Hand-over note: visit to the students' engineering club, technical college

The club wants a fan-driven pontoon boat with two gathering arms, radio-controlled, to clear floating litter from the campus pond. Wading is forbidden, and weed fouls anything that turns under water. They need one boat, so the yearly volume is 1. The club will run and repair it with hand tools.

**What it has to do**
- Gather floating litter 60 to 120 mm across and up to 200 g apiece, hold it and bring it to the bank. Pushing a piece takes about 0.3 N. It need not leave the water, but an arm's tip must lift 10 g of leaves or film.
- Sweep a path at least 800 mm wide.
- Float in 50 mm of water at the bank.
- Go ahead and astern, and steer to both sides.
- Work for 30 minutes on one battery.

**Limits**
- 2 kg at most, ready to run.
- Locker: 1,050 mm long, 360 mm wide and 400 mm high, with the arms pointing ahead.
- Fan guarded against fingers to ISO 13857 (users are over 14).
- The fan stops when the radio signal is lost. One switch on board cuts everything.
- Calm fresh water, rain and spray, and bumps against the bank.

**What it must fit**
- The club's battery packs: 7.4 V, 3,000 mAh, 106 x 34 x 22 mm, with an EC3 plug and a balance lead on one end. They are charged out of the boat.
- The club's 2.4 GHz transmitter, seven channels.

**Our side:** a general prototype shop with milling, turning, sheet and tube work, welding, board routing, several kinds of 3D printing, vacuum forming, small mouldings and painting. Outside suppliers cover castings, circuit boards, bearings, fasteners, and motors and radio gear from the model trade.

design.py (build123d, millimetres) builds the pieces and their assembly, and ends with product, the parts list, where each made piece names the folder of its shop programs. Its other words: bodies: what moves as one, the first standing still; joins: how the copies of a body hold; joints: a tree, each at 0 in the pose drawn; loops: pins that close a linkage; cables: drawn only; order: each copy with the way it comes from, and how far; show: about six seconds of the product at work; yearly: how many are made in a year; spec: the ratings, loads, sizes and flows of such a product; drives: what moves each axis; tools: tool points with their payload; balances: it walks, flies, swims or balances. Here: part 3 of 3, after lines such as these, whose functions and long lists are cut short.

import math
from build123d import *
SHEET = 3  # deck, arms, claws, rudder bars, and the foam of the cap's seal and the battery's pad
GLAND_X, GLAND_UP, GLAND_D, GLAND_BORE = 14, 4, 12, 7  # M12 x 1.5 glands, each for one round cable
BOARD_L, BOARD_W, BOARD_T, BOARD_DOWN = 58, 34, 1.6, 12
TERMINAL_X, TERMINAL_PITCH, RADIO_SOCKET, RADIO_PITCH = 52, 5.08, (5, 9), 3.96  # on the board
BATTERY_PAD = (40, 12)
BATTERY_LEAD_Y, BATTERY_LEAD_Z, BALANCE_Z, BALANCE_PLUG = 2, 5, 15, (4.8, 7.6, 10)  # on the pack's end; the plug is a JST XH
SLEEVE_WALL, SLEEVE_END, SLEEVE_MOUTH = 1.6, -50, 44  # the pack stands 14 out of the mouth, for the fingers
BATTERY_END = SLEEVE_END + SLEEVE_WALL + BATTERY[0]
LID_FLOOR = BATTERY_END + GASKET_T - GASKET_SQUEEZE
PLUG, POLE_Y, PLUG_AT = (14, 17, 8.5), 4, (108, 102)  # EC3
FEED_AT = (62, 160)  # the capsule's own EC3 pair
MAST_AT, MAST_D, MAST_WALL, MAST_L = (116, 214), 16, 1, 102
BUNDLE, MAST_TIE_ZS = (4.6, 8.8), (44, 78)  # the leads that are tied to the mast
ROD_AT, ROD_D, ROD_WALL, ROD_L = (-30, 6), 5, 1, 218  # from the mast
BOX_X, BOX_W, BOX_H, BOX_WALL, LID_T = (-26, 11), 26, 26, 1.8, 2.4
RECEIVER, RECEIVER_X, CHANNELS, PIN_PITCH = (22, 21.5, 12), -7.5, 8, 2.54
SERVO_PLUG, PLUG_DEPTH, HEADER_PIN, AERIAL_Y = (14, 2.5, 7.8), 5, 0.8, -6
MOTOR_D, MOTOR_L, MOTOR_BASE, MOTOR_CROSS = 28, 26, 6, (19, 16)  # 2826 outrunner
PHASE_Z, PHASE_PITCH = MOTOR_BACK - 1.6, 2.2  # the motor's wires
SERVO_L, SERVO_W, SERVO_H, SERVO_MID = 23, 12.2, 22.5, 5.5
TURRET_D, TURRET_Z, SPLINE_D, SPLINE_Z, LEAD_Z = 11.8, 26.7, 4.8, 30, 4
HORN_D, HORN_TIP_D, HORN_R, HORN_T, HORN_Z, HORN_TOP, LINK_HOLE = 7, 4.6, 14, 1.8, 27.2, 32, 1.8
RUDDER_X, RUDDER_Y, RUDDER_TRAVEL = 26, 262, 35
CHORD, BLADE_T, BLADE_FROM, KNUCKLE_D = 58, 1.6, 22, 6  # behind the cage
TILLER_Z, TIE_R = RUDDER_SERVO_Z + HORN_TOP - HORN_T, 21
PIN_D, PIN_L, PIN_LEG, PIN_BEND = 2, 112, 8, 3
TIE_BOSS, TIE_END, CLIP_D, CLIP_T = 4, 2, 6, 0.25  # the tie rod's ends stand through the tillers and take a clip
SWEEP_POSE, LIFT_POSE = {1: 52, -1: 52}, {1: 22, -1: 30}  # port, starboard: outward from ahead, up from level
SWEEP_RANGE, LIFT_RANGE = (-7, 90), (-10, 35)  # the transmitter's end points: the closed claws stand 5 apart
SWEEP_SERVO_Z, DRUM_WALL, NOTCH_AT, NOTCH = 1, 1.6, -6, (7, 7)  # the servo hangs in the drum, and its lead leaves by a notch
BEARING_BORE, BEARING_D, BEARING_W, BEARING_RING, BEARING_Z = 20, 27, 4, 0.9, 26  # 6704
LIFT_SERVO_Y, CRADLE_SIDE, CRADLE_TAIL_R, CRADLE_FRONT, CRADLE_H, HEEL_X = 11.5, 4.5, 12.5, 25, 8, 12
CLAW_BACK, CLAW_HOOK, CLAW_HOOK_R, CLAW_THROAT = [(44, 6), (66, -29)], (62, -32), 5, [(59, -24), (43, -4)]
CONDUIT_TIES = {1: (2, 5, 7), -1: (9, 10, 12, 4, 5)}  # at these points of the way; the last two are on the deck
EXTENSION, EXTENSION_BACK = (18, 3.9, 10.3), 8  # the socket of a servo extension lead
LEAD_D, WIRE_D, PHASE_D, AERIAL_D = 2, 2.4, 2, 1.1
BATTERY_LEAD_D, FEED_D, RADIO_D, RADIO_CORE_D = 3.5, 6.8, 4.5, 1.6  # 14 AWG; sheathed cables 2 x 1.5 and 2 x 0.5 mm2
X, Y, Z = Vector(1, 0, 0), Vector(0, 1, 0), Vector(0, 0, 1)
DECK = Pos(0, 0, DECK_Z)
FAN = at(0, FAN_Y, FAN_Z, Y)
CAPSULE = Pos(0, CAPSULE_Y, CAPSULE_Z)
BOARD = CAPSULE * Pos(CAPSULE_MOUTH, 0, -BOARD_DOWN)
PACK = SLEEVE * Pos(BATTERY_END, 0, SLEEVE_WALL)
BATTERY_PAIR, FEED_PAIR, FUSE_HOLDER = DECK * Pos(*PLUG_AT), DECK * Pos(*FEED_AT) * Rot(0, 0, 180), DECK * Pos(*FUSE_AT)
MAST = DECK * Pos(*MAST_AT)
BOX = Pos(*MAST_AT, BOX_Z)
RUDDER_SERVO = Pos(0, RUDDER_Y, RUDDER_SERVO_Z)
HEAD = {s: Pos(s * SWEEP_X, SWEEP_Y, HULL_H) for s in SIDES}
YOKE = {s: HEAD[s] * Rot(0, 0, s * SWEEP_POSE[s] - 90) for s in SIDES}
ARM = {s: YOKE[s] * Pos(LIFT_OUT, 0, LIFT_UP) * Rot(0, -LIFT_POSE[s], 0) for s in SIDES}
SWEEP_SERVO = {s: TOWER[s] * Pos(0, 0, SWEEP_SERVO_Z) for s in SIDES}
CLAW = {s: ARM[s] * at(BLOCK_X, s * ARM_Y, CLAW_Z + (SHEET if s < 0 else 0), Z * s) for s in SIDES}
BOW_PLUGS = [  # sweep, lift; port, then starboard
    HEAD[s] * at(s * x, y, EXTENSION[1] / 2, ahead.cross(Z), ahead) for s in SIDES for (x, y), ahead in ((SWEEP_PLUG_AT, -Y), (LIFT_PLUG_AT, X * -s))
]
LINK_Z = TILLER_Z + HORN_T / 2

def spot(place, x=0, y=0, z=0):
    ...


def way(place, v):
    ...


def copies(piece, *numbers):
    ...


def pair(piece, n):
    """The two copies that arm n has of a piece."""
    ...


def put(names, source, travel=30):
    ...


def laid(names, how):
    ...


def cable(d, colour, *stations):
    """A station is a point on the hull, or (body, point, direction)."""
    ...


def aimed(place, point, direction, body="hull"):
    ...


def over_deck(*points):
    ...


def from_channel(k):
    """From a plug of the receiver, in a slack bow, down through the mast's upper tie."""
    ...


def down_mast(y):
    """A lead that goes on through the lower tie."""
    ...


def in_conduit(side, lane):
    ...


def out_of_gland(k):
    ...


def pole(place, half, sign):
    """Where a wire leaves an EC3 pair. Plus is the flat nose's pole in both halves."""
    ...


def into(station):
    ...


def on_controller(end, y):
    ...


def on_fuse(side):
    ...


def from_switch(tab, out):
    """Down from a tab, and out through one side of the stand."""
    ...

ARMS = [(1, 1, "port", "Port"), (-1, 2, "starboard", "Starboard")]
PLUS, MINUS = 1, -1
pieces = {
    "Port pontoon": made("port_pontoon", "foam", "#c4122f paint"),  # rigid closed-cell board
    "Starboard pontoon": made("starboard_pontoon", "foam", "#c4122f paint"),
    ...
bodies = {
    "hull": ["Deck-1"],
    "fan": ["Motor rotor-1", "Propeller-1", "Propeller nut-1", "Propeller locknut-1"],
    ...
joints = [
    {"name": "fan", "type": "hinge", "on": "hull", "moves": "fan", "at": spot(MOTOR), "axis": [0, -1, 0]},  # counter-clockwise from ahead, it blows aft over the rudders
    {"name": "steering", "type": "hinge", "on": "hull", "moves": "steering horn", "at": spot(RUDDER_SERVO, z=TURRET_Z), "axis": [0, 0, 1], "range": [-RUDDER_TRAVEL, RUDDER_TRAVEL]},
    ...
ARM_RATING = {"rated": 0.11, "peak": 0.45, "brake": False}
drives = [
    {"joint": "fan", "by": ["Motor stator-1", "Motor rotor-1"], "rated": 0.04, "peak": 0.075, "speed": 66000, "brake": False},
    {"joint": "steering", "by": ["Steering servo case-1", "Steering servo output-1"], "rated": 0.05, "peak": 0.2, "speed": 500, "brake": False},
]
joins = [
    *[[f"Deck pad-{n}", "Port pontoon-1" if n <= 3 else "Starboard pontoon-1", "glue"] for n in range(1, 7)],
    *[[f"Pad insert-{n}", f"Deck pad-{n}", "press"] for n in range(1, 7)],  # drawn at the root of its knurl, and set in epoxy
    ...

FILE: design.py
order = [
    put("Deck-1", Z),
    put(["Switch stand-1", "Mast foot-1"], Z),
    put(copies("Sunk bolt", *range(1, 6)), -Z),
    put(copies("Sunk bolt nut", *range(1, 6)), Z),
]
for s, n, side, Side in ARMS:
    three = range(3 * n - 2, 3 * n + 1)
    joins += [[f"Arm pad-{n}", f"{Side} pontoon-1", "glue"], [f"Pivot insert-{n}", f"{Side} cradle-1", "press"]]  # the knurled insert is melted in
    joins += [[f"Bearing inner ring-{n}", f"Arm base-{n}", "glue"], [f"Bearing outer ring-{n}", f"{Side} yoke-1", "glue"]]  # set in epoxy against their shoulders
    order += [
        {"group": f"{side} hull", "steps": [put(f"{Side} pontoon-1", Z), put([*copies("Deck pad", *three), f"Arm pad-{n}"], Z), put(copies("Pad insert", *three), Z)]},
        put(f"@{side} hull", -Z),
        put(copies("Deck washer", *three), Z),
        put(copies("Deck screw", *three), Z),
    ]
order += [
    put("Prong bracket-1", -Z),
    put(copies("Prong bolt", 1, 2), Z),
    put(copies("Prong nut", 1, 2), -Z),
    put("Battery sleeve-1", Z),
    {"put": ["Battery pad-1"], "path": [[0, 0, -5], [BATTERY_PAD[0] + 10, 0, 0]]},
    put(["Saddle-1", "Saddle-2", "Pylon-1", "Port post-1", "Starboard post-1"], Z, 60),
    put(copies("Foot bolt", *range(1, 11)), Z, 15),
    put(copies("Foot nut", *range(1, 11)), -Z, 15),
    {"group": "fan cage", "steps": [put("Rear cage-1", Y), put(["Motor stator-1", "Motor rotor-1"], -Y, 50), put(copies("Motor washer", 1, 2, 3, 4), Y), put(copies("Motor screw", 1, 2, 3, 4), Y)]},
    {"put": ["@fan cage"], "path": [[0, 0, 2], [0, 0, 220]]},
    put(copies("Pylon bolt", 1, 2), -Y),
    put(copies("Pylon nut", 1, 2), Y),
    put("Ear bolt-1", X),
    put("Ear bolt-2", -X),
    put("Ear nut-1", -X, 6),
    put("Ear nut-2", X, 6),
    {"group": "steering bar", "steps": [
        put("Low bar-1", Z),
        put(["Steering servo case-1", "Steering servo output-1"], -Z),
        put(copies("Rudder servo bolt", 1, 2), Z),
        put(copies("Rudder servo nut", 1, 2), -Z),
    ]},
    put("@steering bar", Y, 40),
    put(copies("Bar screw", 1, 2), Z, 15),
    put("Top bar-1", Y),
    put(copies("Bar screw", 3, 4), Z, 15),
    put(copies("Rudder", 1, 2), Y),
    put("Servo horn-3", Z, 8),
    laid("Push rod-1", "threaded"),  # its Z-bends are hooked in while horn and rudder are still loose in the hand
    put(copies("Hinge pin", 1, 2), Z, PIN_L + 5),
    put("Horn screw-5", Z, 10),  # the driver passes through the top bar
    {"put": ["Tie rod-1"], "path": [[0, 0, TIE_BOSS + TIE_END + 0.5], [0, CHORD, 0]]},
    put(copies("Rod clip", 1, 2), -Z, 5),
    put(["Speed controller-1", "Battery socket-1", "Fuse holder-1", "Feed plug-1"], Z),  # one harness, soldered on the bench
    put(["Main switch-1", "Switch knob-1"], Z, 40),
    put(copies("Switch screw", 1, 2), Z),
    {"group": "capsule", "steps": [
        put("Capsule-1", Z),
        put("Gland washer-1", X),
        put("Gland-1", X),
        put("Gland nut-1", -X, 125),
        put(["Gland washer-2", "Vent patch-1"], Y),
        put("Gland-2", Y),
        {"put": ["Gland nut-2"], "path": [[0, -8, 0], [-80, 0, 0]]},
        put("Power board-1", -X, BOARD_L + 10),  # it is wired outside the mouth, on the slack of its cables
        {"group": "cap", "steps": [put("Capsule cap-1", X), put("Cap seal-1", X)]},
        put("@cap", -X),
        put("Cap screw-1", (Y + Z).normalized()),
        put("Cap screw-2", -(Y + Z).normalized()),
    ]},
    put("@capsule", Z),
    laid(copies("Capsule strap", 1, 2), "tied"),
    put("Feed socket-1", -X, 12),
    put("Mast-1", Z),
    put("Receiver box-1", Z),
    put(copies("Mast bolt", 1, 2), X),
    put(copies("Mast nut", 1, 2), -X, 8),
    put("Receiver-1", Z),
    *[put(f"Servo plug-{n + 1}", X) for n in range(CHANNELS)],
    put("Receiver lid-1", Z),
    put(copies("Lid screw", 1, 2), Z),
    put("Aerial rod-1", Z),
]
for s, n, side, Side in ARMS:
    aft, up = Vector(way(YOKE[s], Y * s)), Vector(way(ARM[s], Z))
    bodies[f"{side} yoke"] = [f"{Side} yoke-1", *copies("Servo output", n, n + 2), *copies("Horn screw", n, n + 2), *[f"{p}-{n}" for p in ("Bearing outer ring", "Sweep horn", "Servo horn", "Horn tip screw")]]
    bodies[f"{side} arm"] = [f"{Side} cradle-1", f"Servo case-{n + 2}", *[f"{p}-{n}" for p in ("Arm", "Claw block", "Claw", "Pivot insert", "Pivot bush", "Pivot screw")], *[c for p in ("Lift servo screw", "Arm bolt", "Arm nut", "Block screw", "Claw screw") for c in pair(p, n)]]
    joints += [
        {"name": f"{side} sweep", "type": "hinge", "on": "hull", "moves": f"{side} yoke", "at": spot(HEAD[s], z=BEARING_Z + BEARING_W / 2), "axis": [0, 0, s], "range": [a - SWEEP_POSE[s] for a in SWEEP_RANGE]},
        {"name": f"{side} lift", "type": "hinge", "on": f"{side} yoke", "moves": f"{side} arm", "at": spot(ARM[s]), "axis": way(YOKE[s], -Y), "range": [a - LIFT_POSE[s] for a in LIFT_RANGE]},
    ]
    drives += [{"joint": f"{side} {axis}", "by": [f"Servo case-{k}", f"Servo output-{k}"], "speed": 60, **ARM_RATING} for axis, k in (("sweep", n), ("lift", n + 2))]
    order += [
        {"group": f"{side} base", "steps": [put(f"Arm base-{n}", Z), put([f"Servo case-{n}", f"Servo output-{n}"], -Z, 35), put(pair("Sweep servo screw", n), -Z)]},
        put(f"@{side} base", Z),
        put(copies("Base screw", *range(4 * n - 3, 4 * n + 1)), Z),
        put([f"Bearing inner ring-{n}", f"Bearing outer ring-{n}"], Z),
        put(f"{Side} yoke-1", Z),
        put(f"Sweep horn-{n}", Z),
        put(f"Horn screw-{n}", Z),
        {"group": f"{side} arm", "steps": [
            put(f"{Side} cradle-1", Z),
            put(f"Pivot insert-{n}", aft),
            put([f"Servo case-{n + 2}", f"Servo output-{n + 2}"], up, 20),
            put(pair("Lift servo screw", n), -aft),
            put(f"Arm-{n}", -aft),
            put(pair("Arm bolt", n), -aft),
            put(pair("Arm nut", n), aft),
            put(f"Claw block-{n}", aft),
            put(pair("Block screw", n), -aft),
            put(f"Claw-{n}", up),
            put(pair("Claw screw", n), up),
        ]},
        put(f"@{side} arm", way(YOKE[s], X), 40),
        put(f"Pivot bush-{n}", aft, 15),
        put(f"Pivot screw-{n}", aft, 15),
        put(f"Servo horn-{n}", -aft, 15),
        put([f"Horn screw-{n + 2}", f"Horn tip screw-{n}"], -aft, 15),
        put(pair("Extension socket", n), Z, 10),
        *[put(f"Servo plug-{CHANNELS + k}", way(BOW_PLUGS[k - 1], X), 12) for k in (2 * n - 1, 2 * n)],
        put(copies("Conduit tie", *range(3 * n - 2, 3 * n - 2 + len(CONDUIT_TIES[s]))), Z),
        laid(f"{Side} conduit-1", "threaded"),  # it is laid over its leads, and the ties are closed round it
    ]
order += [
    laid(copies("Mast tie", 1, 2), "tied"),
    put("Propeller-1", -Y, 25),
    put("Propeller nut-1", -Y, 15),
    put("Propeller locknut-1", -Y, 15),
    put("Front cage-1", -Y, 20),
    put(copies("Cage screw", 1, 2, 3, 4), -Y, 40),
    put("Hub cap-1", -Y, 15),
    {"group": "flag", "steps": [put("Flag staff-1", Z), put("Flag-1", Z, 20)]},
    put("@flag", -X, 60),
    laid(copies("Staff tie", 1, 2), "tied"),
    put("Battery-1", X, SLEEVE_MOUTH - SLEEVE_END + 5),
    {"group": "battery lid", "steps": [put("Battery lid-1", X), put("Lid gasket-1", -X)]},
    put("@battery lid", X, 32),
    laid("Battery strap-1", "tied"),
    put("Battery plug-1", -X, 12),
]

# Supply rails
#   7.4 V, 20 A: battery > EC3 pair > 20 A blade fuse on the deck > main switch > the speed controller, and the capsule's EC3 pair. 1.5 mm2 thin-wall wire.
#     In the capsule: terminal J1 > 7 A fuse F1, which a diode blows if the poles are changed > the regulator.
#   5 V, 5 A: the board's step-down regulator > socket J2 > a sheathed cable, spliced at the mast to two leads with 3 A plugs > the receiver's battery socket and spare channel.
#     The receiver's bus feeds four servos of 1 A and one of 0.7 A stalled. 0.33 mm2 wire.
#   The pack has no board of its own: the controller slows the fan at 6.6 V, the regulator shuts off at 6.2 V, and it is balance-charged out of the boat.
# Drives and inputs
#   Fan motor: three phase wires from the 30 A speed controller, which is commanded by the receiver.
#     The motor is rated for 15 A; this propeller takes about 3 A, gives about 1 N and cools it.
#   Each servo has its driver and potentiometer inside, and one lead (ground, 5 V, pulse). The arms' servos plug into extension leads on the bows.
#   The main switch is the stop: it cuts both rails. On loss of signal the receiver stops the fan.
# The sheaths' outer ends and the splices are sealed with adhesive heat-shrink sleeve
FEED_END = aimed(DECK, (FEED_AT[0] - PLUG[0] - 14, FEED_AT[1], 8), (1, 0.2, -0.3))
RADIO_END = aimed(MAST, (MAST_D / 2 + RADIO_D / 2, 0, MAST_TIE_ZS[0] + 8), Z)
cables = [
    cable(WIRE_D, "red", pole(BATTERY_PAIR, "socket", PLUS), aimed(DECK, (130, 114, 5), Y), aimed(DECK, (122, 122, 6), -X), into(on_fuse(-1))),
    cable(WIRE_D, "red", *from_switch(-1, -1), aimed(DECK, (93, 135, 10), (-0.6, -1, 0)), into(on_fuse(1))),
    cable(WIRE_D, "red", *from_switch(1, 1), aimed(DECK, (138, 134, 7), -Y), aimed(DECK, (138, 73, 5), -Y), into(on_controller(1, -7))),
    cable(WIRE_D, "red", *from_switch(1, -1), into(pole(FEED_PAIR, "plug", PLUS))),
    cable(WIRE_D, "black", pole(BATTERY_PAIR, "socket", MINUS), aimed(DECK, (134, 86, 4), -Y), aimed(DECK, (134, 75, 4), -Y), into(on_controller(1, -1))),
    cable(WIRE_D, "black", pole(BATTERY_PAIR, "socket", MINUS), aimed(DECK, (134, 112, 8), Y), aimed(DECK, (121, 125, 11), -X), aimed(DECK, (100, 128, 14), (-1, 0.5, 0)), aimed(DECK, (90, 148, 12), (-0.2, 1, -0.2)), into(pole(FEED_PAIR, "plug", MINUS))),
    cable(FEED_D, "black", *out_of_gland(1), aimed(DECK, (GLAND_X, 104, 60), (0, 1, -1)), aimed(DECK, (16, 136, 26), (0.3, 1, -0.9)), FEED_END),
    cable(RADIO_D, "grey", *out_of_gland(0), *over_deck((114, 46, 69), (128, 90, 50), (138, 140, 36)), aimed(DECK, (135, 190, 23), (-0.3, 1, 0)), aimed(MAST, (MAST_D / 2 + RADIO_D / 2, 0, MAST_TIE_ZS[0] - 3), Z), RADIO_END),
]
for sign, colour in ((PLUS, "red"), (MINUS, "black")):
    cables += [
        cable(BATTERY_LEAD_D, colour, *[aimed(PACK, (x, sign * BATTERY_LEAD_Y, BATTERY_LEAD_Z), X) for x in (0, LID_FLOOR + LID_T - BATTERY_END)],
              aimed(DECK, (82 - 2 * sign, 44, 17), Y), aimed(DECK, (79 - 2 * sign, 86, 9), (0, 1, -0.3)), into(pole(BATTERY_PAIR, "plug", sign))),
        cable(WIRE_D, colour, FEED_END, into(pole(FEED_PAIR, "socket", sign))),
        cable(WIRE_D, colour, into(out_of_gland(1)[0]), aimed(CAPSULE, (GLAND_X + 12, 1.3 * sign - 1, 6), X), aimed(CAPSULE, (42, 1.3 * sign - 3, 6), X), aimed(CAPSULE, (50, 1.3 * sign - 2, -2), -Z),
              aimed(CAPSULE, (42, 1.3 * sign, -10), -X), aimed(BOARD, (TERMINAL_X, sign * TERMINAL_PITCH / 2, BOARD_T + 3), -X)),
        cable(RADIO_CORE_D, colour, into(out_of_gland(0)[0]), aimed(CAPSULE, (36, 3 - sign, 12), -X), aimed(CAPSULE, (-38, RADIO_SOCKET[1] - sign, 14), -X), aimed(BOARD, (RADIO_SOCKET[0], RADIO_SOCKET[1] - sign * RADIO_PITCH / 2, BOARD_T), -Z)),
    ]
for lane, colour in ((-PHASE_PITCH, "black"), (0, "red"), (PHASE_PITCH, "black")):
    cables.append(cable(PHASE_D, colour, on_controller(-1, lane), *over_deck((52 + lane, 76 + lane, 3), (24 + lane, 112, 2), (16 + lane, 160, 2)), aimed(DECK, (16 + lane, 205, 2), Y), *over_deck((14 + lane, 238, 14), (9 + lane, 247, 45)),
                        aimed(FAN, (lane, 42, PHASE_Z), -Y), aimed(FAN, (lane, MOTOR_D / 2, PHASE_Z), -Y)))

cables += [
    *[cable(LEAD_D, "red", *from_channel(k), into(RADIO_END)) for k in (3, 4)],
    cable(LEAD_D, "white", *from_channel(2), *down_mast(-3.3), aimed(DECK, (131, 192, 27), (0.3, -1, 0)), *over_deck((141, 150, 24), (141, 110, 16)), aimed(DECK, (134, 82, 9), (-0.4, -1, -0.2)), into(on_controller(1, 7))),
    cable(LEAD_D, "black", *from_channel(7), *down_mast(3.3), *over_deck((123, 234, 20), (104, 252, 12)), aimed(DECK, (68, RUDDER_Y, 7), -X), aimed(DECK, (-12, RUDDER_Y, 10.5), (-1, 0, 0.05)),
          aimed(RUDDER_SERVO, (-22, 0, LEAD_Z - 10), Z), aimed(RUDDER_SERVO, (-12, 0, LEAD_Z), X), aimed(RUDDER_SERVO, (SERVO_MID - SERVO_L / 2, 0, LEAD_Z), X)),
    cable(AERIAL_D, "white", *[aimed(BOX, (x, AERIAL_Y, BOX_WALL + RECEIVER[2] / 2), -X) for x in (RECEIVER_X - RECEIVER[0] / 2, BOX_X[0])],
          *[aimed(BOX, (ROD_AT[0] + u, ROD_AT[1] + v, z), Z) for u, v, z in ((-2, -10, 15), (0, -3.1, 35), (0, -3.1, ROD_L - MAST_L - 2))]),
]
for s, n, side, _ in ARMS:
    for k, colour in ((0, "black" if s > 0 else "red"), (1, "white")):
        plug, lead_y = BOW_PLUGS[2 * n - 2 + k], s * (LIFT_SERVO_Y - LEAD_Z)
        if s > 0:
            start = [*from_channel(5 + k), *over_deck((141 + 2 * k, 213, 58), (157 + 2 * k, 199, 42))]
        else:
            start = [*from_channel(k), aimed(MAST, (3 + k, -12 - 2 * k, 65), (-1, -0.3, 0)), aimed(MAST, (-18, -9 - 2 * k, 67), (-1, 0.2, 0))]
        if k == 0:
            end = [aimed(HEAD[s], (s * 18, NOTCH_AT + 1, 3.5), (-s, -0.2, 0.1)), aimed(HEAD[s], (s * 11, NOTCH_AT - 1, 4), (-s, -0.6, 0.1)),
                   aimed(HEAD[s], (s * 4.5, -11, SWEEP_SERVO_Z + LEAD_Z), X * -s), aimed(SWEEP_SERVO[s], (SERVO_MID - SERVO_L / 2, 0, LEAD_Z), X)]
        else:  # a slack loop for sweep and lift
            end = [aimed(HEAD[s], (s * -20, 39, 14), (-0.3 * s, 0, 1)), aimed(YOKE[s], (-33, lead_y + s * 4, 34), (0.3, -0.3 * s, 1), f"{side} yoke"), aimed(YOKE[s], (-18, lead_y, 45), X, f"{side} yoke"),
                   *[aimed(ARM[s], (x, lead_y, 0), X, f"{side} arm") for x in (-CRADLE_TAIL_R, SERVO_MID - SERVO_L / 2)]]
        cables += [cable(LEAD_D, colour, *start, *in_conduit(s, s * (1.3 - 2.6 * k)), aimed(plug, (-EXTENSION_BACK, 0, 0), X)), cable(LEAD_D, colour, aimed(plug, (SERVO_PLUG[0], 0, 0), X), *end)]

product = {
    "name": "Fan-driven pontoon boat with two gathering arms",
    "yearly": 1,  # a students' club builds one
    "pieces": pieces,
    "bodies": bodies,
    "joins": joins,
    "joints": joints,
    "loops": [
        {"between": ["push rod", "starboard rudder"], "at": [-RUDDER_X, RUDDER_Y + HORN_R, LINK_Z], "axis": [0, 0, 1]},
        {"between": ["tie rod", "port rudder"], "at": [RUDDER_X, RUDDER_Y + TIE_R, LINK_Z], "axis": [0, 0, 1]},
    ],
    "drives": drives,
    # A claw lifts 10 g; floating things of 200 g are herded with 0.3 N, not lifted. From about 1.3 N at the claw, more than the fan pushes, the servos give way.
    "tools": [{"on": f"Claw-{n}", "at": spot(CLAW[s], *CLAW_HOOK, SHEET / 2), "payload_kg": 0.01} for s, n, _, _ in ARMS],
    "balances": True,  # it floats
    "cables": cables,
    "order": order,
    "show": [
        {"move": {"fan": 720, "steering": RUDDER_TRAVEL, **{f"{side} {axis}": angle for s, _, side, _ in ARMS for axis, angle in (("sweep", 80 - SWEEP_POSE[s]), ("lift", 10 - LIFT_POSE[s]))}}, "seconds": 1.2},
        {"move": {"fan": 1440, "steering": -RUDDER_TRAVEL, **{f"{side} lift": -LIFT_POSE[s] for s, _, side, _ in ARMS}}, "seconds": 0.9},
        {"move": {"fan": 2520, "steering": 0, **{f"{side} sweep": -4 - SWEEP_POSE[s] for s, _, side, _ in ARMS}}, "seconds": 1.6},
        {"move": {"fan": 3600, "steering": 20}, "seconds": 1},
        {"move": {"fan": 4320, "steering": 0, **{f"{side} {axis}": 0 for _, _, side, _ in ARMS for axis in ("sweep", "lift")}}, "seconds": 1.3},
    ],
    "spec": {
        "grams": 1600,
        "volts": 7.4,
        "loads": [{"joint": f"{side} {axis}", "newton_metres": ARM_RATING["peak"]} for _, _, side, _ in ARMS for axis in ("sweep", "lift")],
    },
}
